I visited the visitor service of a technology park. Their information desk often stands empty, and they want a humanoid reception robot on two tracked feet. It drives up to visitors, looks at them, talks, answers on a chest screen and points the way. It carries nothing, so it needs arms but no hands. Each robot is built to order for one site, about 20 a year in all.

What they need:
- Through a door 800 mm clear; 1.2 to 1.6 m tall; parks in a bay 500 mm deep with its arms down.
- 60 kg at most.
- At least 0.3 m/s on smooth indoor floors, over 5 mm sill strips and up a 1:12 ramp.
- Three hours of duty at a mean 100 W, on 24 V. Staff must be able to change batteries while it stands.
- Head turns 50° each way and nods 10°. Arms rise to horizontal in front and 50° sideways; elbows bend 50°.
- Visitors lean on things: 100 N on the screen, on the head, or down on a forearm must break nothing, and the robot should stay upright.
- People step close behind it, so the feet may reach at most 30 mm behind its back.
- Children will touch it. Moving gaps should stay under 6 mm or be at least 25 mm.
- A stop button must halt everything, and the robot must then hold on the ramp.

The customer standardises on two units that we must fit: a 10.1-inch touch monitor, 262 x 172 x 20 mm, and a mini computer, 114 x 114 x 48 mm. Both have VESA 75 threads. The screen's middle should be 0.9 to 1.1 m up, for people who stand or use a wheelchair.

We are a small robot workshop. We have no hard tooling, and two fitters do all assembly and service.

## Design

**What a leaning visitor does to a narrow robot**

I start with the push, because it sets the feet. My specification aims at 45 kg, but the pieces add up to about 51.8 kg, so I calculate with that, or 508 N. I estimate the centre of mass 490 mm up and 5 mm ahead of the feet's middle. A push on the head, 1,270 mm up, puts 100 N x 1.15 m = 115 N m into the two ankles.

Printed shells could carry that themselves, but they would bend more than steel and would have to come off for every repair. I choose an inner frame and let the shells hang on it. Each leg is a 40 x 40 x 2 steel tube, with 58 N m / 3,670 mm³ = 16 MPa at its foot. An 8 mm aluminium plate joins the legs, and four 20 x 20 slotted posts rise from it to an 8 mm shoulder beam.

The batteries could sit in the torso, where the cables are short. But 4.6 kg raised by some 740 mm would lift the centre of mass by 66 mm, and the robot would rock sooner when it brakes. One 24 V, 10 Ah pack therefore goes in each foot. With the centre low, one end lifts at 9.81 x 135 / 490 = 2.7 m/s². Going down the ramp the limit falls to 1.9. The robot has no sensor for slopes, so the controller keeps to 1.4 everywhere, which still stops it from 0.4 m/s in 57 mm.

**Tracks and tipping**

Each track runs outside its foot, 474 mm from the other, over a sprocket and an idler 280 mm apart with three rollers between. The ramp takes 508 N / 12 = 42 N. With 1.4 m/s² on top, each sprocket needs (42 + 73) / 2 x 0.040 = 2.3 N m. Turning on the spot scrubs the tracks: 0.7 x 508 x 0.28 / 4 = 25 N m, or about 2 N m a sprocket. The 80 W gearmotor gives 4 N m rated and 8 peak, at 95 rpm or 0.4 m/s. It is 139 mm long and lies across the toe, between walls 176 mm apart. A brass bush in the outer plate supports the sprocket's far end, so the motor shaft does not carry the track's pull alone.

Longer tracks would resist tipping but scrub more. I add small anti-tip wheels 172 mm from the feet's middle, on eccentrics. The rear ones sit 0.5 mm above the floor and are reset as the track lugs wear. The front ones sit 6.5 mm up, so the tracks reach a sill first.

**An arm that gives way**

A pitch gearmotor on the shoulder axis would be simple, but it would block the way for the arm's cables. I set it 45 mm lower and drive a hollow 20 mm shaft through 2:1 gears. The two motors then end 12 mm apart in the middle of the torso. The arm weighs 3.1 kg with its shaft; even with all of it at the elbow, a horizontal arm needs 6.2 N m against 8 rated. The same bound covers the roll actuator.

A visitor hanging 100 N on an outstretched arm makes 40 N m. A rigid drive would put 1,330 N on the teeth. I clamp the wheel between two dry linings with disc springs: 0.35 x 1,525 N x 2 x 16.8 mm = 18 N m, which leaves 600 N. At the pinion's tooth roots that is 600 / (10 x 1.5 x 0.32) = 125 MPa, and C45 yields above 300. The encoder reads the shaft itself, so slipping loses no position. Roll, elbow and neck are limited in current and can be driven back to their stops.

The beam is weakest beside its windows, where 36 x 8 mm remain. The worst position is a level arm swung 60° outward, as the roll joint cannot give way downward there. A visitor's 100 N, 516 mm beyond the windows' middle, and the arm's weight make 62 N m, or 162 MPa. The clutch's twist adds about 33. Aluminium 6061-T6 yields at roughly 270.

The elbow servo gives 2 N m. Half the arm's mass 100 mm out would take 1.5. The tilt servo, also 2 N m, needs about 0.5 if the head's 2.5 kg sit 80 mm above the axis. Pan turns through spur gears and needs little more than friction.

**Twenty sets of skin**

With no hard tooling, I have the shells sintered from PA12 powder, then sanded and painted. Most walls are 2.5 to 3.5 mm. I expect two torso prints to differ by about 1 mm over 350 mm, still to be measured. Tapered 5 mm pegs therefore enter sockets with 0.6 mm a side across the torso, and lips behind the seams hide the gap. Only the smoked visor and the clear crown window are vacuum formed, over simple forms.

Sheet parts are laser-cut and bent: 4 mm steel for the foot boxes, aluminium for trays, brackets and track guards. Shafts and spacers are turned, gears hobbed, and the two shoulder blocks milled, because their bearing seats must line up. Bearings, motors, servos, tracks, sprockets and converters are bought.

Only the arm link's two blades, edge on, and the elbow's cable leave the shoulder dome towards the arm, through slots 5 mm wide. The elbow cover does the same. The rims of the arm shells are bevelled, so that they stay 25 mm apart at the elbow's stop.

**Leads, building and service**

Battery, track-power and bus leads rise inside the leg tubes to boards on the rear tray. Three leads pass each shoulder shaft's 9 mm bore, and eight pass the neck. Arm leads are threaded on the bench before their contacts go into the plugs.

The fitters build the feet and legs first, then pelvis plate and posts, beam and neck, front tray and screen. Each arm arrives as a tested module; it lifts onto two dowels and takes two M6 screws from above. Shells and rear tray follow. To change a battery, the heel cap comes off, the plugs are pulled, and the foot's floor slides out like a drawer.

**Against the brief**

None of the changes called for below is in the model that follows, and all of them hold up its release.

- Volume: no piece needs hard tooling. Met.
- Size: 692 mm wide for a door of 800, 1,402 high for 1,200 to 1,600, under 430 deep including the lead on the back, for a bay of 500. Met.
- Mass: about 52 kg. Met, to be weighed. The ballast called for below takes it to the full 60, and the guards at the tracks' ends and the new brakes must count towards that.
- Speed: 0.4 m/s against 0.3. Met.
- Ramp: met on torque. At its foot the rear wheels touch, but the sprocket end keeps at least 508 N x 136 / 312 = 221 N, so a steady pull of 42 N needs a friction of only 0.19.
- Sills: 5 mm passes under the front wheels, but the rear wheels must roll over it in either direction; to be tested.
- Duty: 480 Wh / 100 W = 4.8 h. Met on paper; the real draw is to be measured.
- Battery change while standing: the drawer allows it, but the heel cap's tapping screws cut straight into PA12 and would wear their holes with regular changes. They must become M4 screws in inserts, as on the torso.
- Movements: pan ±60° for 50°, nod 10° forward and 15° back for 10°, arm 110° forward for 90° and 60° sideways for 50°, elbow 60° for 50°. Met.
- 100 N without breakage: the columns, beam and shoulder gears hold by the sums above, and the pelvis plate with 30 N m / 1,800 mm³ = 17 MPa of twist beside each leg. Everything else in the load's path, such as foot decks, posts, gearboxes, neck, links, joint stops and printed shells, is to be tested.
- Staying upright: missed. With tracks braked it tips back at 508 N x 169 mm / 987 mm = 87 N on the screen and 68 N on the head, and forward at 69 N from behind at screen height. Sideways the head takes 508 N x 262 mm / 1,270 mm = 105 N, or 121 with the ballast. On a level forearm, 100 N down makes 24 N m about the sprockets, against the weight's 69. At the full 60 kg the head needs 127 N m / 589 N = 216 mm, so the feet must bear at least that far out both ways from the centre of mass, with ballast in them and the back shells brought out over the heels. The fit in the 500 mm bay, the tracks' grip at the foot of the ramp and the extra scrub have to be worked out.
- Feet behind the back: met; the heel wheels end 23 mm behind the torso's shell, and 30 are allowed. This is what I traded stability for. Under power the controller should yield to pushes above 50 N, which is to be tested.
- Finger gaps: met at the shoulder slots, at the elbow and beside the hanging arms, missed at the neck and at the tracks' ends. With short dome necks the hanging arm would come within about 5 mm of the torso's shoulder boss, 13 mm of its flank and 10 mm of the thigh. The necks are therefore 21 mm longer, which leaves 26, 34 and 31 mm. The elbow cover has no sight hole, as one of 10 mm would let a finger reach the turning cheek. A fixed guard lies 2 mm above each track's upper run, and the track plates are closed, because a window 23 mm high would let fingers in. Fingers can still reach the running tracks at their ends. Fixed guards are needed there too, and how they clear a sill and the foot of the ramp, yet leave no room for a finger above the floor, has to be worked out. The gap at the nape closes to about 6.5 mm as the head tilts back, with up to 4 N m / 83 mm = 48 N. The forward nod ends at the 10° asked for, where about 20 mm remain under the chin; at 15° it would be 13. The head's rear rim must be cut back to leave 25 mm, with the neck bowl raised behind so that it still closes the gap when the head nods forward, and the collar must be trimmed under the chin to leave 25 mm there too. These shapes have to be worked out together.
- Stop: either contact of the button stops tracks and shoulders, and the one that opens the contactor also cuts the elbow and neck servos. The brakes hold 2 x 0.08 x 30 / 0.040 = 120 N against the ramp's 42, so holding on the ramp is met. Halting everything is missed: raised arms have no brake and sink slowly on their shorted motors, and unpowered elbows can drop. Shoulders, elbows and head tilt need brakes that close without power, yet slip under a leaning visitor; room for them has to be found, as the pitch motors end 12 mm apart.
- Monitor and computer: both sit on VESA 75 holes. Met.
- Screen: its middle is 987 mm up, between the 900 and 1,100 asked for, leaning back 18°. Met.

design.py (build123d, millimetres) builds the pieces and their assembly, and ends with product, the parts list, where each made piece names the folder of its shop programs. Part 1 of 4:

FILE: design.py
"""Humanoid reception robot on two tracked feet. It faces -x; its left side is -y."""
import math
from contextlib import contextmanager
from functools import cache

from build123d import *


# ---------------------------------------------------------------- axes
LEG_X, LEG_Y = -18, 114  # middle of each foot and leg column
AXLE_Z, WHEEL_X = 48, 140  # sprocket ahead of the foot's middle, idler behind it
SHOULDER_Y, SHOULDER_Z = 266, 1050  # centre of the dome, where pitch and roll cross; the hanging arm stays 26 from the torso's boss
ARM_OUT, UPPER_ARM, FOREARM = 7, 205, 195  # the arm hangs a little outside the dome's centre
TILT_Z = 1220
PAN_RANGE, TILT_RANGE, PITCH_RANGE, ROLL_RANGE, ELBOW_RANGE = (-60, 60), (-10, 15), (-30, 110), (0, 60), (0, 60)
OVERRUN, STOP_HEAD = 3, 8.5  # degrees from the end of a range to the hard stop that spares gears and cables when a visitor forces the joint; head of an M5 stop screw
ROLL_UNDERRUN = 1  # inward the roll's stop comes sooner, before the forearm meets the thigh

# ---------------------------------------------------------------- shells
WALL, SEAM = 3, 0.2  # printed wall; half the gap at a seam
BOSS, SINK, PASS, PILOT, PILOT_DEPTH = 12, 7.5, 3.8, 2.8, 14  # for the 3.5 tapping screws
SMALL_PASS, SMALL_PILOT = 3.2, 2.3  # for the 2.9 tapping screws
SEAT = 4  # plastic under a screw's head
CLAMP_GAP, TUBE_PLAY = 0.8, 0.6  # half the gap over which a leg cover is drawn tight; room for the tube's tolerance
# Rows of a loft: height, front, back, half width, fullness (2 an ellipse, 4 nearly square)
SHOE_ROWS = ((120, -152, 76, 62, 2.6), (135, -148, 73, 61, 2.6), (153, -130, 63, 59, 2.5), (168, -92, 49, 57, 2.3))
SHIN_ROWS = ((150, -76, 40, 49, 2.3), (250, -78, 46, 53, 2.3), (370, -74, 55, 58, 2.3), (455, -60, 54, 56, 2.3))
PELVIS_ROWS = ((583, -88, 66, 34, 4), (592, -100, 74, 48, 4), (640, -108, 78, 78, 4.5), (692, -108, 74, 109, 4.5))
TORSO_ROWS = ((693, -108, 64, 100, 3.4), (704, -124, 77, 126, 3.4), (735, -133, 90, 148, 3.5), (800, -138, 112, 167, 3.6),
              (900, -138, 143, 177, 3.8), (980, -134, 151, 178, 3.8), (1075, -122, 148, 177, 3.8), (1108, -105, 132, 175, 3.8),
              (1126, -76, 108, 167, 3.6), (1135, -48, 78, 140, 3.2), (1138, -30, 50, 90, 2.6))
COLLAR_ROWS = ((1100, -100, 114, 128, 2.1), (1122, -92, 109, 122, 2.1), (1138, -84, 98, 105, 2), (1149, -78, 83, 84, 2), (1158, -73, 73, 73, 2))
FOREARM_ROWS = ((-FOREARM, -42, 42, 46, 2.6), (-188, -48, 48, 52, 2.6), (-120, -54, 54, 57, 2.6), (-43, -58, 58, 60, 2.6), (-35, -53, 53, 55, 2.6))
# Height, front, back, inner side, outer side, fullness
THIGH_ROWS = ((445, -68, 62, 50, 178, 2.4), (520, -80, 79, 38, 192, 2.5), (600, -86, 95, 30, 199, 2.6), (650, -85, 102, 32, 192, 2.6),
              (688, -78, 101, 42, 178, 2.6), (712, -66, 88, 56, 160, 2.6), (728, -50, 62, 72, 138, 2.6))
UPPER_ARM_ROWS = ((-170, -56, 56, -49, 63, 2.2), (-163, -61, 61, -54, 68, 2.2), (-120, -61, 61, -54, 68, 2.2), (-78, -61, 61, -54, 68, 2.2), (-58, -54, 54, -50, 67, 2.2))
# The head, from its middle to one ear: y, front, back, chin, crown (from the tilt axis), fullness below and above
HEAD_ROWS = ((0, -130, 137, -61, 180, (2.5, 2.05)), (40, -128, 135, -60, 177, (2.5, 2.05)), (75, -122, 126, -55, 166, (2.4, 2.05)),
             (98, -112, 104, -46, 150, (2.2, 2.05)), (112, -101, 85, -38, 134, (2.05, 2.05)))

# ---------------------------------------------------------------- foot (x from its middle, y outward)
BOX_T, BOX_HALF, BOX_Z, DECK_Z = 4, 92, 14, 120
DECK_HALF, FOOT_HALF, TOE_R, CHIN_R, LIP_Y = 120, 167, 43, 32, 66  # the floor slides on the lips
FLOOR_T, FLOOR_HALF, FLOOR_PLAY, FLOOR_ROOM = 2, (128, 83.5), 0.4, 0.8  # a drawer, whose ends lie in the caps' grooves, with play at its edges and room above and below
FLOOR_Z = BOX_Z + BOX_T + FLOOR_T  # its top
CAP_SCREWS = ((131, 106), (150, 100))  # above the track, so that the caps come off with it in place
VENT_ROWS, VENT_PITCH, VENT_LENGTH, VENT_WIDTH = (8, 20, 32, 44, 56, 68), 18, 13, 2.4  # degrees round the end cap
SENSOR_Z, SENSOR_D, SENSOR_SEAT = 76, 12, 161
DROP_SEAT, DROP_DIP, DROP_TURN = (155, 57, 81), 40, 35  # a drop sensor looks down and outward, at the floor 94 ahead of its track's axle
TRIM, TRIM_T, CAP_TRIM, CAP_TRIM_ARC = 12, 1.5, 10, 60  # bright angles on the deck's edges; width and degrees of the strips that carry them on over the caps
TRACK_Y, TRACK_WIDTH, TRACK_LUGS = 123, 50, 54  # one track outside each foot
BELT_PITCH, PULLEY_TEETH, PULLEY_R, TOOTH_R, BELT_R, PULLEY_WIDTH, FLANGE_R = 10, 25, 38.85, 36.4, 43, 56, 43  # T10 profile
ROLLER_X, ROLLER_R, ROLLER_WIDTH = (-66, 0, 66), 24, 44
ROLLER_Z = AXLE_Z - TOOTH_R + ROLLER_R
TRACK_PLATE_Y, TRACK_PLATE_T, TRACK_PLATE_HALF, TRACK_PLATE_Z = 154, 5, 185, 10  # inner face, thickness, half length and lower edge
TRACK_GUARD_T, TRACK_GUARD_HALF, TRACK_GUARD_REACH, TRACK_GUARD_Z = 2, 140, 64, (68, 100)  # it reaches in to 3 from the foot box, below the end caps' screws
TRACK_GUARD_SCREWS = ((-90, 76), (90, 76))
SLACK, TENSION = 12, 5  # the idler moves in to pass the track over its flange, and out to tighten it
# Anti-tip wheels at the track plate's ends, each on an eccentric. The rear ones are turned down to 0.5 above the floor, and set again as the lugs wear; the front ones are
# turned up to 6.5, so that the tracks meet a sill first. The foot of a 1:12 ramp takes 2.7 of these 6.5, and the sprockets' end of the tracks always bears on the floor.
TIP_AT, TIP_D, TIP_WIDTH, TIP_PLAY = (172, 23.5), 40, 20, 0.25
ECCENTRIC, ECCENTRIC_D, ECCENTRIC_FLANGE, ECCENTRIC_LENGTH = 3, 21.5, 25, 24
AXLE_NECK, AXLE_FLATS, AXLE_NECK_LENGTH, STUD, IDLER_STUD = 12, 8.2, BOX_T - 0.4, 18, 26  # an axle's neck in the wall, and its inner stud
JACK_X, JACK_BLOCK, JACK_OFF, JACK_LENGTH = 106, (12, 16, 36), 8.5, 40  # a tensioner at each end of the idler's axle, 44 from the track's middle
JACK_SCREWS, JACK_THREAD, JACK_COLLAR_D, JACK_COLLAR_LENGTH = 12, 9, 16, 11
ACCESS_HOLE = 20  # in the inner wall, for a socket spanner on the idler's nut; a brass plug closes it
MOTOR_BOLTS, MOTOR_PILOT, MOTOR_SHAFT = 17.5, 25, 12  # all four gearmotors: radius of their four M4, pilot and shaft
KEY, KEY_TOP, KEYWAY_TOP, TRACK_SHAFT = 4, 7.5, 7.8, 36  # DIN 6885 key 4 x 4, from the axis; length of the track motor's shaft
BATTERY, BATTERY_X, STRAP_SCREW, STRAP_EAR, PAD_T, PAD_FREE = (130, 130, 76), -33, 78, 14, 2, 3
BATTERY_SOCKET, XT60 = (35, 55), (8, 16, 8)  # y and z of the socket on the pack's heel face, and its size
TRACK_BOARD, TRACK_BOARD_HOLES, TRACK_BOARD_X = (110, 60), (51, 26), 86
TRACK_PLUGS = {"power": (-38, 23), "motor": (-49, 0), "encoder": (40, -25.5), "bus": (50, -8), "toe": (10, 25.5), "toe drop": (24.5, 25.5), "heel": (39, 25.5), "heel drop": (50.5, 10)}

# ---------------------------------------------------------------- legs and frame
COLUMN, COLUMN_WALL, FLANGE, PLATE_T, FLANGE_BOLTS = 40, 2, 90, 8, 35
PELVIS_Z, BEAM_Z = 660, 1096  # undersides of the two plates
COLUMN_LENGTH = PELVIS_Z - DECK_Z - 2
POST, POSTS, POST_THREAD = 20, (42, 58), 15
SHOE_SCREWS = {-1: (-110, 25), 1: (49, 16)}
SHIN_RIBS, SHIN_SCREW_Y = (215, 395), 31
THIGH_RIBS, THIGH_SCREWS = (520, 625), ((174, 520), (64, 520), (160, 468), (72, 468))
HIP_CUT = ((36, 580), (50, 590), (80, 638), (112, 692), (112, 760))  # the V between the thighs
HIP_STRIP = (0, 28, 700, 721)  # x and z of the black strip on top of each thigh
PELVIS_SCREWS = {-1: (-38, 22), 1: (30, 22)}
PELVIS_SLOTS = ((30, 603), (22, 671))  # half width and height of the two slots in its panel, where cooling air comes in
TRAY_T, TRAY_X = 3, POSTS[0] + POST / 2
FRONT_TRAY_Z, REAR_TRAY_Z, BRACKET_Z = (745, 905), (800, 965), (955, 1015)  # their screws in the posts
BRACKET_FOOT = BRACKET_Z[0] - 12  # where the screen bracket rests on the front tray
VESA = 37.5  # half of VESA 75
COMPUTER_Z = 815
BOARD, BOARD_HOLES, BOARD_T, STANDOFF = (70, 50), (31, 21), 1.6, 10
ARM_BOARDS, SUPERVISOR_AT, SUPERVISOR_BOARD = ((-94, 1040), (-32, 1040), (32, 1040), (94, 1040)), (0, 958), (100, 50)
POWER_BOARD, POWER_BOARD_Z = (150, 60), 897
POWER_BOARD_HOLES = [(a, b) for a in (-71, 0, 71) for b in (-26, 26)]
WINDOW_Z, VENT_Z = 996, 830  # openings for cables and air in the rear tray
# Middles of the boards' keyed sockets
JOINT_PLUGS = {"power": (-19, 19), "motor": (-30, 0), "encoder": (17, -20.5), "sensor": (18, 20.5), "bus in": (30.5, 7.2), "bus out": (30.5, -7.2)}
SUPERVISOR_PLUGS = {"left elbow": (-18, 20.5), "tilt": (-6, 20.5), "pan": (6, 20.5), "right elbow": (18, 20.5), "left bus": (-30.5, 10), "right bus": (30.5, 10),
                    "coil": (-30.5, -1), "eyes": (30.5, -1), "fan": (-30.5, -10), "logic": (30.5, -10), "motor rail": (-18.5, -20), "stop": (-2.5, -20.5), "host": (11.5, -20.5),
                    "lamp": (22.5, -20.5)}
POWER_PLUGS = {"left battery": (-57, -21), "right battery": (57, -21), "switch": (-10, -14), "contactor": (10, -14), "left track": (-41, -21), "right track": (41, -21),
               "left pitch": (-61, 21), "left roll": (-50, 21), "right roll": (50, 21), "right pitch": (61, 21), "computer": (-28, 21), "auxiliary": (28, 21),
               "charge": (-14, 21), "servos": (14, 21)}
# Bought units on the rear tray: middle (y, z), size (y, z, height), the two ears' offset (y, z)
MODULES = {"Contactor": ((-101, 961), (32, 32, 40), (0, 23)),
           "Computer converter": ((-101, 880), (46, 74, 28), (0, 43)), "Auxiliary converter": ((101, 880), (46, 74, 28), (0, 43)),
           "Amplifier": ((101, 961), (42, 36, 16), (0, 24))}

# ---------------------------------------------------------------- torso
WAIST_SEAM, TORSO_WALL, GROOVE, COLLAR_RING = 925, WALL + 0.5, 1, 1141  # a groove runs round each shoulder boss, and round the collar
LAP, LAP_T, LAP_PLAY, LAP_Z = 8, 2.5, 0.5, (716, 968)  # the front shells' lips lie behind the back ones, and the lower shells' behind the upper ones
WAIST_RIB, WAIST_RIB_Z, TRAY_HALF = 16, 12, 165  # a rib on each side of the waist seam; those in front bear on the tray's edges
SEAM_PEGS, PEG_D, PEG_LENGTH, PEG_BOSS = {-1: ((149, 755), (165, 830), (171, 900)), 1: ((171, 955),)}, 5, 11, (10, 14)  # across the side seams, below and above the waist
WAIST_PEG, WAIST_LUG = (170.5, 941), (20, 946)  # y and z of the pegs across the waist seam; x and top of their lugs on the lower shells
PEG_HOLE, PEG_SLOT, PEG_LEAD = 6.2, 5.3, 0.4  # the pegs' sockets: width across the torso, height where they are slots, and lead-in
BOSS_Y, BOSS_R = 186, 77
TOP_SCREWS, TOP_RECESS = (25, 142), 22
CHEST_SCREWS, BELLY_SCREWS = ((156, 945),), ((156, 897), (100, 760))
HATCH_HALF, HATCH_Z, HATCH_SCREW_Y, BACK_SCREW_Y = 95, (800, 1000), 84, 74
LUGS = ((815, 100), (985, 134))  # height and face of the lugs behind the hatch
FITTING_X, FITTING_HALF, FITTING_Z, FITTING_SCREWS = (140, 174), 30, (905, 995), (913, 987)
SWITCH_Z, JACK_Z, STOP_Z, STOP_X, PANEL_HOLE = 962, 931, 755, 90, 22.3
FAN_Z, FAN_SEAT, FAN_SCREWS, FAN_T, GUARD_T = 835, 101, 25, 15, 1  # 60 mm fan
LEAD_HOLE, LEAD_AT = (80, 48), (162, 18)  # where the thin lead leaves the collar, and where it passes the fitting
LEAD_D, LEAD_BORE, FITTING_END = 2.5, 5, 14
SCREEN_AT, SCREEN_LEAN, BEZEL, BEZEL_R, BEZEL_T = (-155, 0, 987), 18, (143, 111), 24, 12
GLASS, MONITOR, MONITOR_T, LIP_T = (127, 82), (131, 86), 20, 3
HOUSING_BACK, BEZEL_SCREWS = -88, (108, 98)
BEZEL_LUG = 6  # depth of the housing's lugs at the bezel's screws, whose heads are sunk in them

# ---------------------------------------------------------------- shoulder (y from the robot's middle)
BLOCK_Y, BLOCK_HALF, BLOCK_DROP, BLOCK_LOBE = (134, 172), 36, 38, 24
BLOCK_SCREWS, BLOCK_DOWELS = (24, 162.5), (10, 146)
BLOCK_BORE, PILLAR_THREAD, BLOCK_THREAD, DOWEL_DEPTH = 33, 10, 14, 8
SHAFT_D, SHAFT_BORE, SHAFT_FLATS, SHAFT_END, SHAFT_TAIL = 20, 9, 17, 84, 13
HUB_Y, HUB_D, HUB_T, HUB_BOLTS, HUB_PILOT = 219, 48, 8, 18, 16
PITCH_HUB_T, HUB_THREAD, STOP_PIN, STOP_PIN_R, STOP_PIN_LENGTH, STOP_PIN_OUT = 40, 10, 8, 17.5, 24, 5.5
PITCH_MODULE, PITCH_TEETH, GEAR_WIDTH, WHEEL_Y = 1.5, (40, 20), 10, 117.5
PITCH_CENTRES = PITCH_MODULE * sum(PITCH_TEETH) / 2
CLUTCH_D, CLUTCH_T, LINING_T, SPRING_H, SPRINGS = 44, 3, 1.5, 1.65, 3
CLUTCH_Y = WHEEL_Y - LINING_T - CLUTCH_T
MOTOR_PLATE_Y, MOTOR_PLATE_T, PILLARS = 94, 5, (27, 28)
ENCODER_EARS, PINION_Y, PINION_HUB, PINION_HUB_D = 22, 104, 13, 25

# ---------------------------------------------------------------- arm (from the dome's centre, y outward)
DOME_R, DOME_BACK, DOME_NECK = 80, -57, 68
DOME_REACH, DOME_REACH_R = 21, (66, 70)  # a hollow neck carries the dome's back on to the torso's boss; its radii about the shaft, and about the armpit's centre
ARMPIT_R, ARMPIT_Z = 92.5, 12  # a sphere rounds the neck off underneath, so that the upper arm's rim stays close as it rolls
DOME_GROOVES = (-53, -49, -45)
LINK_T, STEM, TIE_Z = 4, 22, -90  # yokes, cheeks and links; half width of the upper arm link's tab, and its cable tie
YOKE_Y, YOKE_PLAY, ROLL_HALF, ROLL_R, ROLL_FACE, ROLL_BOLTS = HUB_Y - SHOULDER_Y, 1, 34, 24, 41, 19.5
DOME_POSTS, DOME_SCREW = (22, 40), (0, -36)
DOME_MOUTH, DOME_BEAD, DOME_BARB = 76.6, 6, 0.6  # the outer half snaps over a bead on the inner one
DOME_KEYS, DOME_KEY, DOME_KEY_R, DOME_KEY_PLAY = (-90, 0, 90), 6, 73.5, 0.15  # degrees from the top, width, inner radius and play a side: they keep its slots within 0.12 degrees of the blades
LINK_Y, WING_Z, BLADE, TAB_Z, TAB_SCREWS = -31, (-114, -82), (-28, -11), -133, (7, 12)
SLOT_WIDTH, BLADE_SLOT, CABLE_SLOT = 5, (-36, 57), (-32, 58)  # slots in dome and elbow cover, too narrow for a child's finger, and their ends under the dome
ROLL_STOP, ELBOW_STOP, TILT_STOP = (-20, -30), (13.5, 31), (0, 32)  # stop screws, from their joints' axes
UPPER_ARM_SCREWS, FOREARM_SCREWS = (53, -128), (45, -150)
UPPER_ARM_PEGS, FOREARM_PEGS, FOREARM_PEG = (36, -131), (26, -153), -82  # they locate the shells on the links
ELBOW_R, ELBOW_EDGE, ELBOW_WALL, ELBOW_SCREWS = 54, 36, 2.5, (30, -47)
ELBOW_GAP, ELBOW_SKIRT = 25, (-42, -38)  # room for a finger between the shells' rims at the elbow's stop; where the cover ends, and where it ends at the link
FACET_Z, FACET_LEAN = -93, 20  # the crescent under the upper arm's top rim
SERVO_HALF, SERVO_SCREWS, HORN_FACE, HORN_BOLTS = 22, ((11, 22), (11, 38)), 28, 10
BEARINGS = {"608": (8, 22, 7), "695": (5, 13, 4), "6904": (20, 37, 9), "6905": (25, 42, 9)}  # bore, outside, width
SEAT_TIGHT, JOURNAL_PLAY = 0.02, 0.015  # of a bearing in aluminium; of a shaft that slides into its bearings (g6)
PIVOT_BORE, PIVOT_FLANGE, PIVOT_LENGTH = BEARINGS["695"][1] + 0.03, (15, 1), 10  # room for retaining compound; the bearing's flange; the pivot screw's shoulder
SPIGOT, SPIGOT_LENGTH = BEARINGS["695"][1], 1.5  # on each horn, for a bore of the same size
CABLE_HOLE, TAB_HOLE, LINER_T, CLINCH_HOLE = 30, 14, 0.4, 5.4

# ---------------------------------------------------------------- neck and head (head from the tilt axis)
NECK_TOP, NECK_R, NECK_BOLTS, NECK_SPIGOT, PAN_SHAFT, PAN_BORE, PAN_HUB_Z = 1140, 32, 28, 46, 25, 13, 1166
PAN_MODULE, PAN_TEETH, PAN_ANGLE, PAN_GEAR_Z, PAN_BOLTS = 1, (64, 40), -17, (1083, 1092), 9.5
NECK_THREAD, PAN_THREAD = 10, 8
PAN_CENTRES = PAN_MODULE * sum(PAN_TEETH) / 2
BOWL_R, BOWL_Z, BOWL_SCREW, COLLAR_HOLE = 99, -60, 36, 45  # closes the gap under the nodding head
NAPE_R = 83  # with the head tilted back to its stop, its rear rim ends this far from the pan axis, clear of the collar
PAN_LUG, PAN_LUG_HALF, PAN_LUG_DROP = (41, 56), 6, 8  # the pan stop, under the bowl
HEAD_PLATE_Z, HEAD_PLATE_T, FACE_X, CHEEK_SCREWS = 115, 3, -84, (11, 14)
CHEEK_WAIST = (13, 17)  # half width and height of the waist by which a head cheek passes the tilt servo's screws
HEAD_SCREWS, HEAD_RECESS = (26, 87), 20
CROWN, CROWN_R, CROWN_RIM, CROWN_FLOOR = (-90, 62, -61, 61), 12, 5, 128
BRAIN_X, BRAIN, DOT_PITCH, DOT_D = -6, (54, 46, 40), 10, 4
MIC_X, MIC_PORTS = -2, 30
CROWN_SCREWS, MIC_SCREWS = ((-66, 0), (46, 44), (46, -44)), ((-30, 0), (26, 0))
VISOR_HALF, VISOR_Z, VISOR_R, VISOR_X, VISOR_LAP, VISOR_T = 93, (-18, 114), (46, 34), -105, 5, 2
EYE_Y, EYE_Z, EYE_BOARD, EYE_HOLES, CAMERA_Z, CAMERA_SCREWS = 48, 46, (124, 36), (28, 13), 92, 14
EAR_AT, EAR_OVAL, EAR_HEIGHT, POD_R = (-8, 48), (92.5, 85.5), 20, 62
EAR_SCREWS, SPEAKER_SCREWS, CATCH_R, CATCH_ANGLES = 42, 30, 55.5, (30, 150, 270)
POD_SPOKE, POD_SPOKE_TOP = (37, 3, 4), 16.4  # length, width and depth of the six spokes under an ear pod's rings, and their top


# ---------------------------------------------------------------- features that many pieces use
X, Y, Z = Vector(1, 0, 0), Vector(0, 1, 0), Vector(0, 0, 1)
CUT, KEEP = Mode.SUBTRACT, Mode.INTERSECT
BOTH = (-1, 1)
FAR = 400
PITCH = {2.5: 0.45, 3: 0.5, 4: 0.7, 5: 0.8, 6: 1, 8: 1.25}
CLEAR = {2.5: 2.9, 3: 3.4, 4: 4.5, 5: 5.5, 6: 6.6, 8: 9}


def aim(point, way, across=None):
    """The place whose z points along way."""
    return Plane(point, x_dir=across, z_dir=way).location


def polar(radius, *angles):
    return [(radius * math.cos(math.radians(a)), radius * math.sin(math.radians(a))) for a in angles]


def four(a, b):
    return [(i * a, j * b) for i in BOTH for j in BOTH]


def at(axis, level, spots):
    """Points of a plane across an axis; spots are (y, z), (x, z) or (x, y)."""
    return [Vector(*{"x": (level, a, b), "y": (a, level, b), "z": (a, b, level)}[axis]) for a, b in spots]


def outline(*corners):
    """A face from its corners (a, b), or (a, b, radius) where one is rounded."""
    points, arcs = [Vector(*c[:2]) for c in corners], []
    for k, corner in enumerate(corners):
        p, r = points[k], corner[2] if len(corner) > 2 else 0
        u, v = (points[k - 1] - p).normalized(), (points[(k + 1) % len(points)] - p).normalized()
        half = math.radians(u.get_angle(v)) / 2
        arcs.append((p + u * r / math.tan(half), p + (u + v).normalized() * r * (1 / math.sin(half) - 1), p + v * r / math.tan(half)) if r else (p,))
    edges = []
    for arc, following in zip(arcs, arcs[1:] + arcs[:1]):
        edges += [Edge.make_three_point_arc(*arc)] if len(arc) > 1 else []
        edges += [Edge.make_line(arc[-1], following[0])] if (arc[-1] - following[0]).length > 1e-6 else []
    return Face(Wire(edges))


def mirrored(*half):
    """A face that is alike on both sides of a = 0."""
    return outline(*half, *[(-c[0], *c[1:]) for c in reversed(half) if c[0]])


def oblong(a0, a1, b0, b1, r=0):
    return outline((a0, b0, r), (a1, b0, r), (a1, b1, r), (a0, b1, r))


def slab(axis, start, end, *faces, mode=Mode.ADD):
    """Extrudes a sketch along an axis."""
    plane = {"x": Plane.YZ.offset(start), "y": Plane.XZ.offset(-start), "z": Plane.XY.offset(start)}[axis]
    with BuildSketch(plane) as sketch:
        add(faces)
    extrude(sketch.sketch, abs(end - start), dir={"x": X, "y": Y, "z": Z}[axis] * math.copysign(1, end - start), mode=mode)


def block(x0, x1, y0, y1, z0, z1, mode=Mode.ADD):
    with Locations(((x0 + x1) / 2, (y0 + y1) / 2, (z0 + z1) / 2)):
        Box(abs(x1 - x0), abs(y1 - y0), abs(z1 - z0), mode=mode)


def rods(d, points, way, length, mode=Mode.ADD):
    with Locations(*[aim(p, way) for p in points]):
        Cylinder(d / 2, length, align=(Align.CENTER, Align.CENTER, Align.MIN), mode=mode)


def holes(d, points, way, depth=FAR):
    rods(d, points, way, depth, CUT)


def spun(*profile):
    """A solid of revolution about z from its corners (radius, z)."""
    return Solid.revolve(Plane.XZ * outline(*profile), 360, Axis.Z)


def turned(*profile, place=Location(), mode=Mode.ADD):
    """Revolves a sketch of corners (radius, height) about the z of a place."""
    with BuildSketch(Plane(place * Plane.XZ.location)) as sketch:
        add(outline(*profile))
    revolve(sketch.sketch, Axis(place), mode=mode)


def tapped(d, points, way, depth):
    """Blind threads, each with the deeper hole of its tap drill."""
    core, deep = (d - PITCH[d]) / 2, depth + 3 * PITCH[d]
    hole = spun((0, 0), (d / 2, 0), (d / 2, depth), (core, depth), (core, deep), (0, deep + 0.6 * core))
    add([aim(p, way) * hole for p in points], mode=CUT)


def bend(p, q, a, b, t):
    """A quarter bend of sheet t, inner radius t, about the line p q, between the directions a and b."""
    p, q = Vector(p), Vector(q)
    ring = Face(Wire.make_polygon([p + a * t, q + a * t, q + a * 2 * t, p + a * 2 * t]))
    add(Solid.revolve(ring, 90, Axis(p, a.cross(b))))


def section(h, a0, a1, b0, b1, below, above):
    """A closed curve at height h; below and above say how full it is: 2 an ellipse, 4 nearly square."""
    points = []
    for c, s in polar(1, *(360 * k / 32 for k in range(32))):
        n = above if s > 0 else below
        r = (abs(c) ** n + abs(s) ** n) ** (-1 / n)
        points.append(Vector((a0 + a1 + (a1 - a0) * r * c) / 2, (b0 + b1 + (b1 - b0) * r * s) / 2, h))
    return Wire([Edge.make_spline(points[3:] + points[:3], periodic=True, parameters=list(range(33)))])


def even(rows, count):
    """Rows at even steps, on curves that pass through the given ones and never overshoot them."""
    steps = [math.hypot(b[0] - a[0], max(abs(v - u) for u, v in zip(a[1:5], b[1:5]))) for a, b in zip(rows, rows[1:])]
    rates = [[(v - u) / h for u, v in zip(a, b)] for a, b, h in zip(rows, rows[1:], steps)]
    slopes = [rates[0], *([2 * p * q / (p + q) if p * q > 0 else 0 for p, q in zip(a, b)] for a, b in zip(rates, rates[1:])), rates[-1]]
    for i in range(count):
        s, k = i * sum(steps) / (count - 1), 0
        while k < len(steps) - 1 and s > steps[k]:
            s, k = s - steps[k], k + 1
        t, h = s / steps[k], steps[k]
        yield [(1 + 2 * t) * (1 - t) ** 2 * a + t * (1 - t) ** 2 * h * p + t * t * (3 - 2 * t) * b + t * t * (t - 1) * h * q
               for a, b, p, q in zip(rows[k], rows[k + 1], slopes[k], slopes[k + 1])]


@cache
def skin(rows, inset=0, ends=(1, 1), count=16, across=False):
    """A smooth loft through rows, up z or across along y. inset gives the room inside a wall; ends scales it at the two ends, where 0 is open."""
    rows = [(*r[:5], *(r[5] if isinstance(r[5], tuple) else (r[5], r[5]))) for r in rows]
    h0, h1 = rows[0][0], rows[-1][0]
    g0, g1 = h0 + (inset * ends[0] if ends[0] else -0.5), h1 - (inset * ends[1] if ends[1] else -0.5)
    rows = [(g0 + (h - h0) * (g1 - g0) / (h1 - h0), a0 + inset, a1 - inset, b0 + inset, b1 - inset, *n) for h, a0, a1, b0, b1, *n in rows]
    return Solid.make_loft([(Plane.XZ if across else Plane.XY) * section(*r) for r in even(rows, count)])


def centred(*rows):
    """Rows (z, x0, x1, half width, fullness), alike on both sides."""
    return tuple((z, x0, x1, -w, w, n) for z, x0, x1, w, n in rows)


def keep(axis, level, side):
    """Keeps what lies on one side of a seam."""
    limits = {a: (-4 * FAR, 4 * FAR) for a in "xyz"} | {axis: (level + side * SEAM, side * 4 * FAR)}
    block(*limits["x"], *limits["y"], *limits["z"], KEEP)


def pair(a, b):
    return [(-a, b), (a, b)]


def disc(d, a=0, b=0):
    return Pos(a, b) * Face(Wire.make_circle(d / 2))


def square_bolts(radius):
    return polar(radius, 45, 135, 225, 315)


def swept(radius, half, a0, a1):
    """The notch in which a lug 2 x half wide swings from the angle a0 to a1."""
    ends = [[Vector(r, side * half).rotate(Axis.Z, a) for r in (0, FAR)][::-side] for side, a in ((-1, a0), (1, a1))]
    return (disc(2 * radius) & outline(*[(p.X, p.Y) for p in ends[0]], *polar(FAR, (a0 + a1) / 2), *[(p.X, p.Y) for p in ends[1]])).face()


def stop_notch(screw, limits, underrun=OVERRUN):
    """The notch in which a stop screw's head swings, anticlockwise through a joint's range."""
    radius, angle = math.hypot(*screw), math.degrees(math.atan2(screw[1], screw[0]))
    return swept(2 * radius, STOP_HEAD / 2, angle + limits[0] - underrun, angle + limits[1] + OVERRUN) - disc(2 * round(radius) - STOP_HEAD - 2)


def gear(module, teeth, backlash=0.12):
    """A spur gear's face, 20 degrees, with a tooth on +x."""
    pitch = module * teeth / 2
    base, tip, root = pitch * math.cos(math.radians(20)), pitch + module, pitch - 1.25 * module
    involute = lambda r: math.tan(math.acos(base / r)) - math.acos(base / r)
    half = lambda r: math.degrees((math.pi / 2 - backlash / module) / teeth + involute(pitch) - involute(max(r, base)))
    start, edges = max(base, root), []
    for k in range(teeth):
        point = lambda r, side, n=k: Vector(*polar(r, 360 * n / teeth + side * half(r))[0])
        radii = (start, (start + tip) / 2, tip)
        edges += [Edge.make_three_point_arc(*[point(r, side) for r in radii]) for side in BOTH]
        edges += [Edge.make_three_point_arc(point(tip, -1), point(tip, 0), point(tip, 1)), Edge.make_line(point(root, 1), point(root, -1, k + 1))]
        edges += [Edge.make_line(point(root, side), point(start, side)) for side in BOTH if start > root]
    return Face(Wire(edges))


SHOE, SHIN, PELVIS, TORSO, COLLAR, FORE = (centred(*rows) for rows in (SHOE_ROWS, SHIN_ROWS, PELVIS_ROWS, TORSO_ROWS, COLLAR_ROWS, FOREARM_ROWS))
HEAD = tuple((-r[0], *r[1:]) for r in HEAD_ROWS[:0:-1]) + HEAD_ROWS
OPEN = (0, 0)


# ================================================================ feet
def foot_box(side):
    """Deck, both walls and the lips for the floor, of one sheet. The track hangs on the outer wall."""
    low, high, inner, ear = BOX_Z + 2 * BOX_T, DECK_Z - 2 * BOX_T, BOX_HALF - 2 * BOX_T, DECK_HALF + BOX_T
    wall = mirrored((DECK_HALF, low), (DECK_HALF, low + 2.5), (ear, low + 2.5), (ear, BOX_Z), (FOOT_HALF, BOX_Z, CHIN_R),
                    (FOOT_HALF, DECK_Z, TOE_R), (ear, DECK_Z), (ear, high - 2.5), (DECK_HALF, high - 2.5), (DECK_HALF, high))
    with BuildPart() as box:
        slab("z", DECK_Z - BOX_T, DECK_Z, oblong(-DECK_HALF, DECK_HALF, -inner, inner))
        for s in BOTH:
            slab("y", s * (BOX_HALF - BOX_T), s * BOX_HALF, wall)
            bend((-DECK_HALF, s * inner, high), (DECK_HALF, s * inner, high), Z, Y * s, BOX_T)
            bend((-DECK_HALF, s * inner, low), (DECK_HALF, s * inner, low), -Z, Y * s, BOX_T)
            block(-DECK_HALF, DECK_HALF, s * LIP_Y, s * inner, BOX_Z, BOX_Z + BOX_T)
        holes(CLEAR[8], at("z", DECK_Z, four(FLANGE_BOLTS, FLANGE_BOLTS)), -Z, BOX_T)
        holes(CABLE_HOLE, [(0, 0, DECK_Z)], -Z, BOX_T)  # cables into the leg
        holes(PASS, at("z", DECK_Z, [(x - LEG_X, s * y) for x, y in SHOE_SCREWS.values() for s in BOTH]), -Z, BOX_T)
        holes(PASS, at("y", -BOX_HALF, [p for spot in CAP_SCREWS for p in pair(*spot)]), Y)
        outside, inward = side * BOX_HALF, Y * -side
        holes(MOTOR_PILOT + 0.3, [(-WHEEL_X, outside, AXLE_Z)], inward, BOX_T)
        holes(CLEAR[4], at("y", outside, [(a - WHEEL_X, b + AXLE_Z) for a, b in square_bolts(MOTOR_BOLTS)]), inward, BOX_T)
        holes(CLEAR[4], at("y", outside, JACK_POINTS), inward, BOX_T)
        holes(ACCESS_HOLE, [(WHEEL_X, -outside, AXLE_Z)], -inward, BOX_T)
        slab("y", outside, outside - side * BOX_T, *[neck_slot(x, x, ROLLER_Z) for x in ROLLER_X], neck_slot(WHEEL_X - SLACK, WHEEL_X + TENSION, AXLE_Z), mode=CUT)
    return box.part


JACK_POINTS = [(JACK_X, AXLE_Z + s * JACK_SCREWS) for s in BOTH]


def neck_slot(x0, x1, z):
    """It keeps an axle from turning, by the flats on its neck."""
    return oblong(x0 - AXLE_NECK / 2 - 0.15, x1 + AXLE_NECK / 2 + 0.15, z - AXLE_FLATS / 2 - 0.1, z + AXLE_FLATS / 2 + 0.1, 1.5)


def idler_slot(width):
    return oblong(WHEEL_X - SLACK - width / 2, WHEEL_X + TENSION + width / 2, AXLE_Z - width / 2, AXLE_Z + width / 2, width / 2)


def make_left_foot_box():
    return foot_box(-1)


def make_right_foot_box():
    return foot_box(1)


def drop_way(end=1, side=1):
    way = X.rotate(Axis.Y, DROP_DIP).rotate(Axis.Z, DROP_TURN)
    return Vector(end * way.X, side * way.Y, way.Z)


def make_end_cap():
    """Rounded end of a foot, toward +x, with the track at +y; its slots let the motor's heat out."""
    half, start = BOX_HALF - BOX_T - SEAM, DECK_HALF + 0.5
    (deep, wide), low, high = (v + FLOOR_PLAY for v in FLOOR_HALF), FLOOR_Z - FLOOR_T - FLOOR_ROOM, FLOOR_Z + FLOOR_ROOM
    with BuildPart() as cap:
        slab("y", -half, half, outline((start, BOX_Z), (FOOT_HALF, BOX_Z, CHIN_R), (FOOT_HALF, DECK_Z, TOE_R), (start, DECK_Z)))
        with BuildPart(mode=CUT):
            slab("y", -half, half, outline((start, BOX_Z + WALL), (FOOT_HALF - WALL, BOX_Z + WALL, CHIN_R - WALL),
                                           (FOOT_HALF - WALL, DECK_Z - WALL, TOE_R - WALL), (start, DECK_Z - WALL)))
            for s in BOTH:  # cheeks for the screws
                block(start, FOOT_HALF, s * (half - PILOT_DEPTH), s * half, SENSOR_Z, DECK_Z, CUT)
            holes(20, [(SENSOR_SEAT, 0, SENSOR_Z)], X, 10)
            holes(19, [DROP_SEAT], drop_way(), 35)
            block(start, deep + 5, -half, half, BOX_Z, high + WALL, CUT)  # a rib with the groove for the floor
        slab("y", -wide, wide, outline((start, low - 1), (start + 2, low), (deep, low), (deep, high), (start + 2, high), (start, high + 1)), mode=CUT)
        for s in BOTH:
            holes(PILOT, at("y", s * half, CAP_SCREWS), Y * -s, PILOT_DEPTH)
        holes(SENSOR_D + 0.2, [(SENSOR_SEAT, 0, SENSOR_Z)], X, 10)
        holes(SENSOR_D + 0.2, [DROP_SEAT], drop_way(), 40)
        centre = Pos(FOOT_HALF - TOE_R, 0, DECK_Z - TOE_R)
        vents = [centre * Rot(0, angle, 0) * Pos(0, (k - 3.5 + row % 2 / 2) * VENT_PITCH, TOE_R - 1)
                 for row, angle in enumerate(VENT_ROWS) for k in range(8 - row % 2)]
        with Locations(*vents):
            Box(VENT_WIDTH, VENT_LENGTH, 6, mode=CUT)
    return cap.part


def make_mirrored_end_cap():
    with BuildPart() as cap:
        add(mirror(make_end_cap(), Plane.XZ, mode=Mode.PRIVATE))
    return cap.part


def make_deck_trim():
    """An angle along x, with its outer corner on the axis."""
    with BuildPart() as trim:
        slab("x", -DECK_HALF, DECK_HALF, outline((0, 0), (TRIM, 0), (TRIM, TRIM_T), (TRIM_T, TRIM_T), (TRIM_T, TRIM), (0, TRIM)))
    return trim.part


CAP_TRIM_FLAT = FOOT_HALF - TOE_R - DECK_HALF - 1


def make_cap_trim():
    """A strip curved about y, to the toe's radius."""
    with BuildPart() as trim:
        block(-CAP_TRIM_FLAT, 0, -CAP_TRIM / 2, CAP_TRIM / 2, TOE_R, TOE_R + TRIM_T)
        revolve(trim.faces().sort_by(Axis.X)[-1], Axis.Y, CAP_TRIM_ARC)
    return trim.part


def foot_board_holes():
    return [(TRACK_BOARD_X + b, a) for a, b in four(*TRACK_BOARD_HOLES)]


def make_foot_floor():  # with the heel cap off and the plugs pulled, it slides out with battery and board while the robot stands
    long, wide = FLOOR_HALF
    with BuildPart() as floor:
        slab("z", FLOOR_Z - FLOOR_T, FLOOR_Z, oblong(-long, long, -wide, wide, 5))
        holes(CLEAR[4], at("z", FLOOR_Z, [(BATTERY_X + s * STRAP_SCREW, 0) for s in BOTH]), -Z)
        holes(4.2, at("z", FLOOR_Z, foot_board_holes()), -Z)
    return floor.part


def make_battery_strap():  # its legs locate the pack along the foot, and its ears across
    t, leg, ear, top, width = FLOOR_T, BATTERY[0] / 2 + 0.5, BATTERY[1] / 2 + 0.5, BATTERY[2] + PAD_T, 15
    arm = ((width, t - ear), (width, -width, 4), (leg - t, -width), (leg - t, width), (width, width, 4), (width, ear - t))
    with BuildPart() as strap:
        slab("z", top, top + t, mirrored(*arm))
        for s in BOTH:
            bend((s * (leg - t), -width, top - t), (s * (leg - t), width, top - t), Z, X * s, t)
            block(s * leg, s * (leg + t), -width, width, 2 * t, top - t)
            bend((s * (leg + 2 * t), -width, 2 * t), (s * (leg + 2 * t), width, 2 * t), -Z, X * -s, t)
            block(s * (leg + 2 * t), s * (STRAP_SCREW + 7), -width, width, 0, t)
            bend((-width, s * (ear - t), top - t), (width, s * (ear - t), top - t), Z, Y * s, t)
            block(-width, width, s * ear, s * (ear + t), top - STRAP_EAR, top - t)
        holes(CLEAR[4], at("z", 0, pair(STRAP_SCREW, 0)), Z, t)
    return strap.part


def make_battery_pad():  # foam of 3 mm, squeezed to 2 by the strap
    with BuildPart() as pad:
        slab("z", 0, PAD_FREE, oblong(-55, 55, -15, 15, 2))
    return pad.part


def make_track_plate():
    """Ties the axles' outer ends together, and carries the outer jack and the anti-tip wheels."""
    t, half = TRACK_PLATE_T, TRACK_PLATE_HALF
    with BuildPart() as plate:
        slab("y", -t / 2, t / 2, mirrored((half, TRACK_PLATE_Z, 13), (half, 46, 14), (160, 64, 30), (112, 84, 70)))
        slab("y", -t, t, idler_slot(8.3), mode=CUT)
        holes(4, at("y", -t, TRACK_GUARD_SCREWS), Y)
        holes(6.3, at("y", -t, [(x, ROLLER_Z) for x in ROLLER_X]), Y)
        holes(12, [(-WHEEL_X, -t, AXLE_Z)], Y)
        holes(CLEAR[4], at("y", -t, JACK_POINTS), Y)
        holes(6, at("y", -t, pair(*TIP_AT)), Y)
    return plate.part


def make_track_guard():
    """Keeps fingers off the track's upper run. Its y = 0 lies on the track plate's outer face."""
    t, half, (low, top) = TRACK_GUARD_T, TRACK_GUARD_HALF, TRACK_GUARD_Z
    with BuildPart() as guard:
        slab("z", top - t, top, mirrored((half, -TRACK_GUARD_REACH, 6), (half, -t)))
        bend((-half, -t, top - 2 * t), (half, -t, top - 2 * t), Z, Y, t)
        slab("y", 0, t, mirrored((half, low, 6), (half, top - 2 * t)))
        holes(CLEAR[4], at("y", 0, TRACK_GUARD_SCREWS), Y, t)
    return guard.part


def make_tip_wheel():
    return revolved(*sleeve(ECCENTRIC_D + 0.2, TIP_D, TIP_WIDTH, 1))


ECCENTRIC_PROFILE = ((0, 0), (ECCENTRIC_D / 2 - 0.5, 0), (ECCENTRIC_D / 2, 0.5), (ECCENTRIC_D / 2, TIP_WIDTH + 2 * TIP_PLAY), (ECCENTRIC_FLANGE / 2, TIP_WIDTH + 2 * TIP_PLAY),
                     (ECCENTRIC_FLANGE / 2, ECCENTRIC_LENGTH - 0.5), (ECCENTRIC_FLANGE / 2 - 0.5, ECCENTRIC_LENGTH), (0, ECCENTRIC_LENGTH))


def make_wheel_eccentric():  # turned on its M6 screw until the wheel touches a feeler, and clamped to the plate: that holds 6 N m, and 250 N on the wheel give 0.75
    with BuildPart() as eccentric:
        turned(*ECCENTRIC_PROFILE)
        holes(CLEAR[6], [(ECCENTRIC, 0, 0)], Z)
    return eccentric.part


AXLE_SEAT, AXLE_LENGTH = TRACK_Y - ROLLER_WIDTH / 2 - BOX_HALF, TRACK_PLATE_Y - BOX_HALF
AXLE_END, IDLER_END = AXLE_LENGTH + TRACK_PLATE_T + 9, AXLE_LENGTH + TRACK_PLATE_T + JACK_COLLAR_LENGTH + 8


def axle_root(stud):
    """Corners of an axle, from its inner stud to the start of its journal."""
    return ((0, -stud), (3, -stud), (4, 1 - stud), (4, -AXLE_NECK_LENGTH), (AXLE_NECK / 2, -AXLE_NECK_LENGTH), (AXLE_NECK / 2, 0), (8, 0), (8, AXLE_SEAT - 1), (5.5, AXLE_SEAT - 1),
            (5.5, AXLE_SEAT), (3.99, AXLE_SEAT))


AXLE = (*axle_root(STUD), (3.99, AXLE_LENGTH - 0.9), (3.6, AXLE_LENGTH - 0.5), (3, AXLE_LENGTH - 0.5), (3, AXLE_END - 0.8), (2.2, AXLE_END), (0, AXLE_END))
IDLER_THREAD = 14  # its crests lie a little under the journal, so that the bearings pass over them
IDLER_AXLE = (*axle_root(IDLER_STUD), (3.99, IDLER_END - IDLER_THREAD), (3.98, IDLER_END - IDLER_THREAD), (3.98, IDLER_END - 1), (3, IDLER_END), (0, IDLER_END))
SPACER_LENGTH, SPACER_D, SPACER_NOSE = AXLE_LENGTH - AXLE_SEAT - ROLLER_WIDTH, 16, 1


def sleeve(bore, d, length, edge=0.3):
    """Corners of a ring with broken edges."""
    a, b = bore / 2, d / 2
    return (a + edge, 0), (b - edge, 0), (b, edge), (b, length - edge), (b - edge, length), (a + edge, length), (a, length - edge), (a, edge)


def seats(bearing, bore, z0, z1, tight=SEAT_TIGHT, lead=0.5):
    """Corners of a bore with a bearing's seat at each end, from z1 down to z0."""
    _, d, width = BEARINGS[bearing]
    r = (d - tight) / 2
    return (r + lead, z1), (r, z1 - lead), (r, z1 - width), (bore / 2, z1 - width), (bore / 2, z0 + width), (r, z0 + width), (r, z0 + lead), (r + lead, z0)


def revolved(*profile):
    with BuildPart() as piece:
        turned(*profile)
    return piece.part


def axle(profile):
    """M8 through the foot box, whose slot holds the flats; the nut outside the track plate clamps spacers and inner rings."""
    with BuildPart() as piece:
        turned(*profile)
        for s in BOTH:
            block(-AXLE_NECK, AXLE_NECK, s * AXLE_FLATS / 2, s * AXLE_NECK, -AXLE_NECK_LENGTH, 0, CUT)
    return piece.part


def make_axle():  # M6 at its outer end
    return axle(AXLE)


def make_idler_axle():  # M8 at both ends, each with room for a jack collar
    return axle(IDLER_AXLE)


def make_jack_block():  # its y = 0 lies on the wall or the track plate; the M6 jack screw pushes the idler's axle out
    long, thick, high = JACK_BLOCK
    with BuildPart() as jack:
        slab("z", -high / 2, high / 2, oblong(-long / 2, long / 2, 0, thick))
        holes(6, [(-long / 2, JACK_OFF, 0)], X)
        tapped(4, at("y", 0, [(0, s * JACK_SCREWS) for s in BOTH]), Y, JACK_THREAD)
    return jack.part


def make_jack_collar():  # under each nut of the idler's axle; the jack screw's tip bears on it
    return revolved(*sleeve(8.1, JACK_COLLAR_D, JACK_COLLAR_LENGTH))


def make_roller_spacer():  # between a wheel's two bearings
    return revolved(*sleeve(8.1, 11, ROLLER_WIDTH - 2 * BEARINGS["608"][2]))


def make_axle_spacer():  # its nose bears on a bearing's inner ring; its body bridges the idler's slot in the track plate
    with BuildPart() as spacer:
        turned(*sleeve(8.1, 11, SPACER_LENGTH))
        turned(*sleeve(8.1, SPACER_D, SPACER_LENGTH - SPACER_NOSE), place=Pos(0, 0, SPACER_NOSE))
    return spacer.part


def make_road_roller():
    half = ROLLER_WIDTH / 2
    return revolved((ROLLER_R - 1, -half), (ROLLER_R, 1 - half), (ROLLER_R, half - 1), (ROLLER_R - 1, half), *seats("608", 18, -half, half, tight=0.08))


def make_idler():
    half, inner, seat = PULLEY_WIDTH / 2, TRACK_WIDTH / 2 + 0.5, ROLLER_WIDTH / 2
    return revolved((FLANGE_R, -half), (FLANGE_R, -inner), (TOOTH_R, -inner), (TOOTH_R, inner), (FLANGE_R, inner), (FLANGE_R, half),
                    (14, half), (14, seat), *seats("608", 18, -seat, seat, tight=0.08), (14, -seat), (14, -half))


def make_stub_axle():  # bonded into the pulley with retaining compound; it runs greased in the bush, and its ends keep the pulley between bush and motor shaft
    end = BOX_HALF - BOX_T + TRACK_SHAFT + 0.3 - TRACK_Y - PULLEY_WIDTH / 2
    return revolved((0, end), (5.5, end), (5.98, end + 1), (5.98, 0), (8, 0), (8, 1.5), (3.975, 1.5), (3.975, 8.5), (3.475, 9), (0, 9))


def make_stub_bush():
    end = TRACK_PLATE_T + 2
    return revolved((4.3, -1.2), (8, -1.2), (8, 0), (6.015, 0), (6.015, end - 0.5), (5.5, end), (4, end), (4, -0.9))


# ================================================================ legs and pelvis
def make_leg_column():
    half = COLUMN / 2
    with BuildPart() as column:
        with BuildSketch():
            RectangleRounded(COLUMN, COLUMN, 2 * COLUMN_WALL)
            RectangleRounded(2 * (half - COLUMN_WALL), 2 * (half - COLUMN_WALL), COLUMN_WALL, mode=CUT)
        extrude(amount=COLUMN_LENGTH)
    return column.part

def make_leg_flange():  # four M8 on a 70 square
    with BuildPart() as flange:
        with BuildSketch():
            RectangleRounded(FLANGE, FLANGE, 10)
            with Locations((TUBE_PLAY / 2, TUBE_PLAY / 2)):  # the tube is tacked against two sides of the window
                RectangleRounded(COLUMN + TUBE_PLAY, COLUMN + TUBE_PLAY, 2 * COLUMN_WALL, mode=CUT)
        extrude(amount=PLATE_T)
        with GridLocations(2 * FLANGE_BOLTS, 2 * FLANGE_BOLTS, 2, 2):
            Hole(4)
    return flange.part


@cache
def shoe():
    with BuildPart() as cover:
        add(skin(SHOE, count=10))
        with BuildPart(mode=CUT):
            add(skin(SHOE, WALL, (0, 1), 10))
            holes(9, at("z", DECK_Z - 1, [(x, s * y) for x, y in SHOE_SCREWS.values() for s in BOTH]), Z)
        add(skin(SHIN, -2.5, count=8), mode=CUT)
        holes(PILOT, at("z", DECK_Z, [(x, s * y) for x, y in SHOE_SCREWS.values() for s in BOTH]), Z, PILOT_DEPTH)
    return cover.part


def half_of(whole, axis, level, side):
    with BuildPart() as half:
        add(whole)
        keep(axis, level, side)
    return half.part


def make_shoe_toe():
    return half_of(shoe(), "x", LEG_X, -1)


def make_shoe_heel():
    return half_of(shoe(), "x", LEG_X, 1)


def leg_cover(rows, ends, count, ribs, screws, y, solid=()):
    """A hollow cover whose ribs grip the column at y; screws from the front draw its halves together."""
    with BuildPart() as cover:
        add(skin(rows, count=count))
        with BuildPart(mode=CUT):
            add(skin(rows, WALL, ends, count))
            for s in BOTH:
                for z in ribs:
                    block(LEG_X + s * CLAMP_GAP, s * FAR, -FAR, FAR, z - 2, z + 2, CUT)
                holes(BOSS, at("x", LEG_X + s * CLAMP_GAP, screws), X * s)
            for keep_out in solid:
                add(keep_out, mode=CUT)
        block(LEG_X - COLUMN / 2, LEG_X + COLUMN / 2, y - (COLUMN + TUBE_PLAY) / 2, y + (COLUMN + TUBE_PLAY) / 2, ribs[0] - 3, ribs[-1] + 3, CUT)
        holes(SINK, at("x", LEG_X - SEAT, screws), -X)
        holes(PASS, at("x", LEG_X, screws), -X)
        holes(PILOT, at("x", LEG_X, screws), X, PILOT_DEPTH)
    return cover.part


SHIN_SCREWS = [p for z in SHIN_RIBS for p in pair(SHIN_SCREW_Y, z)]


@cache
def shin():
    return leg_cover(SHIN, OPEN, 8, SHIN_RIBS, SHIN_SCREWS, 0)


def make_shin_front():
    return half_of(shin(), "x", LEG_X, -1)


def make_shin_back():
    return half_of(shin(), "x", LEG_X, 1)


@cache
def thigh(side):
    with BuildPart() as cover:
        if side < 0:
            add(mirror(thigh(1), Plane.XZ, mode=Mode.PRIVATE))
        else:
            inner_wall = Solid.extrude(Plane.YZ.offset(-FAR) * mirrored(*[(y + WALL + 0.5, z) for y, z in HIP_CUT]), X * 2 * FAR)
            ledge = Solid.make_box(50, 50, 4, Plane((LEG_X - 25, LEG_Y + FLANGE / 2 - 3, PELVIS_Z + PLATE_T)))  # hangs on the pelvis plate
            add(leg_cover(THIGH_ROWS, (0, 1), 16, THIGH_RIBS, THIGH_SCREWS, LEG_Y, (inner_wall, ledge)))
            slab("x", -FAR, FAR, mirrored(*HIP_CUT), mode=CUT)
            block(LEG_X - FLANGE / 2 - 3, LEG_X + FLANGE / 2 + 3, 0, LEG_Y + 3, PELVIS_Z - PLATE_T - 3, 2 * FAR, CUT)
            add(skin(TORSO, -3, count=30), mode=CUT)
    return cover.part


def make_left_thigh_front():
    return half_of(thigh(-1), "x", LEG_X, -1)


def make_left_thigh_back():
    return half_of(thigh(-1), "x", LEG_X, 1)


def make_right_thigh_front():
    return half_of(thigh(1), "x", LEG_X, -1)


def make_right_thigh_back():
    return half_of(thigh(1), "x", LEG_X, 1)


def make_right_hip_strip():
    x0, x1, z0, z1 = HIP_STRIP
    with BuildPart() as strip:
        add(skin(THIGH_ROWS, -WALL))
        block(x0, x1, LEG_Y, FAR, z0, z1, KEEP)
        add(skin(THIGH_ROWS, -0.1), mode=CUT)
    return strip.part


def make_left_hip_strip():
    with BuildPart() as strip:
        add(mirror(make_right_hip_strip(), Plane.XZ, mode=Mode.PRIVATE))
    return strip.part


PELVIS_BOSSES = [(x, s * y) for x, y in PELVIS_SCREWS.values() for s in BOTH]


@cache
def pelvis():
    with BuildPart() as cover:
        add(skin(PELVIS, count=12))
        with BuildPart(mode=CUT):
            add(skin(PELVIS, WALL, (1, 0), 12))
            holes(10, at("z", PELVIS_Z, PELVIS_BOSSES), -Z)
        holes(PILOT, at("z", PELVIS_Z, PELVIS_BOSSES), -Z, PILOT_DEPTH)
        block(LEG_X - FLANGE / 2 - 3, LEG_X + FLANGE / 2 + 3, -FAR, FAR, PELVIS_Z + 1, 2 * FAR, CUT)
        for s in BOTH:  # the plate and the flanges pass out into the thighs
            block(LEG_X - FLANGE / 2 - 3, LEG_X + FLANGE / 2 + 3, s * 60, s * FAR, PELVIS_Z - PLATE_T - 3, 2 * FAR, CUT)
        slab("x", -FAR, -80, *[oblong(-half, half, z - 3, z + 3, 3) for half, z in PELVIS_SLOTS], mode=CUT)
    return cover.part


def make_pelvis_panel():
    return half_of(pelvis(), "x", LEG_X, -1)


def make_pelvis_back():
    return half_of(pelvis(), "x", LEG_X, 1)


# ================================================================ frame
def make_pelvis_plate():
    end, front, back, waist = LEG_Y + FLANGE / 2, LEG_X - FLANGE / 2, LEG_X + FLANGE / 2, POSTS[1] + 12
    with BuildPart() as plate:
        slab("z", 0, PLATE_T, outline((front, -end, 10), (back, -end, 10), (back, -waist - 8, 5), (TRAY_X + 3, -waist, 8),
                                      (TRAY_X + 3, waist, 8), (back, waist + 8, 5), (back, end, 10), (front, end, 10)))
        holes(CLEAR[8], at("z", 0, [(LEG_X + a, s * LEG_Y + b) for s in BOTH for a, b in four(FLANGE_BOLTS, FLANGE_BOLTS)]), Z)
        holes(CABLE_HOLE, at("z", 0, [(LEG_X, s * LEG_Y) for s in BOTH] + [(-4, 0)]), Z)
        holes(CLEAR[5], at("z", 0, four(*POSTS)), Z)
        holes(PASS, at("z", 0, PELVIS_BOSSES), Z)
    return plate.part


POST_LENGTH = BEAM_Z - PELVIS_Z - PLATE_T
T_SLOT = ((10, -3), (8.2, -3), (8.2, -5.5), (6.7, -5.5), (3.9, -2.7), (3.9, 2.7), (6.7, 5.5), (8.2, 5.5), (8.2, 3), (10, 3))  # 20 series, slot 6


def post_section():
    corners = [(POST / 2, -POST / 2 + 1), *T_SLOT, (POST / 2, POST / 2 - 1)]
    return [(x * c - y * s, x * s + y * c) for c, s in ((1, 0), (0, 1), (-1, 0), (0, -1)) for x, y in corners]


def make_post():
    with BuildPart() as post:
        slab("z", 0, POST_LENGTH, outline(*post_section()))
        holes(4.2, [(0, 0, 0)], Z, POST_LENGTH)
        holes(5, [(0, 0, 0)], Z, POST_THREAD)
        holes(5, [(0, 0, POST_LENGTH)], -Z, POST_THREAD)
    return post.part


PAN_SERVO = polar(PAN_CENTRES, PAN_ANGLE)[0]
PAN_SERVO_SCREWS = [(PAN_SERVO[0] + s * a, PAN_SERVO[1] + b) for a, b in SERVO_SCREWS for s in BOTH]


def make_shoulder_beam():
    end, wide, narrow, waist = BLOCK_Y[1] - 1, TRAY_X + 3, BLOCK_HALF + 4, POSTS[1] + 12
    with BuildPart() as beam:
        slab("z", 0, PLATE_T, outline((-narrow, -end, 6), (narrow, -end, 6), (narrow, -waist - 14, 10), (74, -waist + 14, 10), (74, waist - 14, 10), (narrow, waist + 14, 10),
                                      (narrow, end, 6), (-narrow, end, 6), (-narrow, waist + 14, 10), (-wide, waist, 8), (-wide, -waist, 8), (-narrow, -waist - 14, 10)))
        for s in BOTH:
            slab("z", 0, PLATE_T, oblong(-22, 22, s * 100 - 22, s * 100 + 22, 10), mode=CUT)
        holes(NECK_SPIGOT + 0.3, [(0, 0, 0)], Z)
        holes(28, at("z", 0, [PAN_SERVO]), Z)
        holes(CLEAR[4], at("z", 0, square_bolts(NECK_BOLTS)), Z)
        holes(CLEAR[3], at("z", 0, PAN_SERVO_SCREWS), Z)
        holes(CLEAR[5], at("z", 0, four(*POSTS)), Z)
        holes(CLEAR[6], at("z", 0, four(*BLOCK_SCREWS)), Z)
        holes(4.05, at("z", 0, four(*BLOCK_DOWELS)), Z)
        holes(4, at("z", 0, four(*TOP_SCREWS)), Z)
    return beam.part


FRONT_SHELL_SCREWS = [p for spot in CHEST_SCREWS + BELLY_SCREWS for p in pair(*spot)]
COMPUTER_SCREWS = [(a, COMPUTER_Z + b) for a, b in four(VESA, VESA)]


def make_front_tray():
    """Its legs stand on the pelvis plate, and the screen bracket rests on its top edge."""
    y, foot = POSTS[1], PELVIS_Z + PLATE_T
    with BuildPart() as tray:
        slab("x", -TRAY_X - TRAY_T, -TRAY_X, mirrored((y - 10, 730, 6), (y - 10, foot, 2), (y + 8, foot, 2), (y + 8, 730, 6), (100, 730, 10), (TRAY_HALF, 880, 20), (TRAY_HALF, 957, 8), (80, 957, 6),
                                                      (80, BRACKET_FOOT, 2), (y, BRACKET_FOOT, 4), (y - 10, 932, 6)))
        slab("x", -FAR, 0, *[oblong(s * 106 - 24, s * 106 + 24, 852, 928, 10) for s in BOTH], oblong(-36, 36, 884, 916, 10), disc(50, 0, COMPUTER_Z), mode=CUT)
        holes(CLEAR[4], at("x", 0, FRONT_SHELL_SCREWS + COMPUTER_SCREWS), -X)
        holes(CLEAR[5], at("x", 0, [p for z in FRONT_TRAY_Z for p in pair(POSTS[1], z)]), -X)
    return tray.part


def module_screws(name):
    (y, z), _, (a, b) = MODULES[name]
    return [(y + s * a, z + s * b) for s in BOTH]


def tray_board_holes(y, z):
    """A joint board stands upright; the supervisor lies across."""
    return [(y + a, z + b) if (y, z) == SUPERVISOR_AT else (y + b, z + a) for a, b in four(*BOARD_HOLES)]


BACK_SCREWS = [p for z, _ in LUGS for p in pair(BACK_SCREW_Y, z)]
POWER_BOARD_POINTS = [(a, POWER_BOARD_Z + b) for a, b in POWER_BOARD_HOLES]
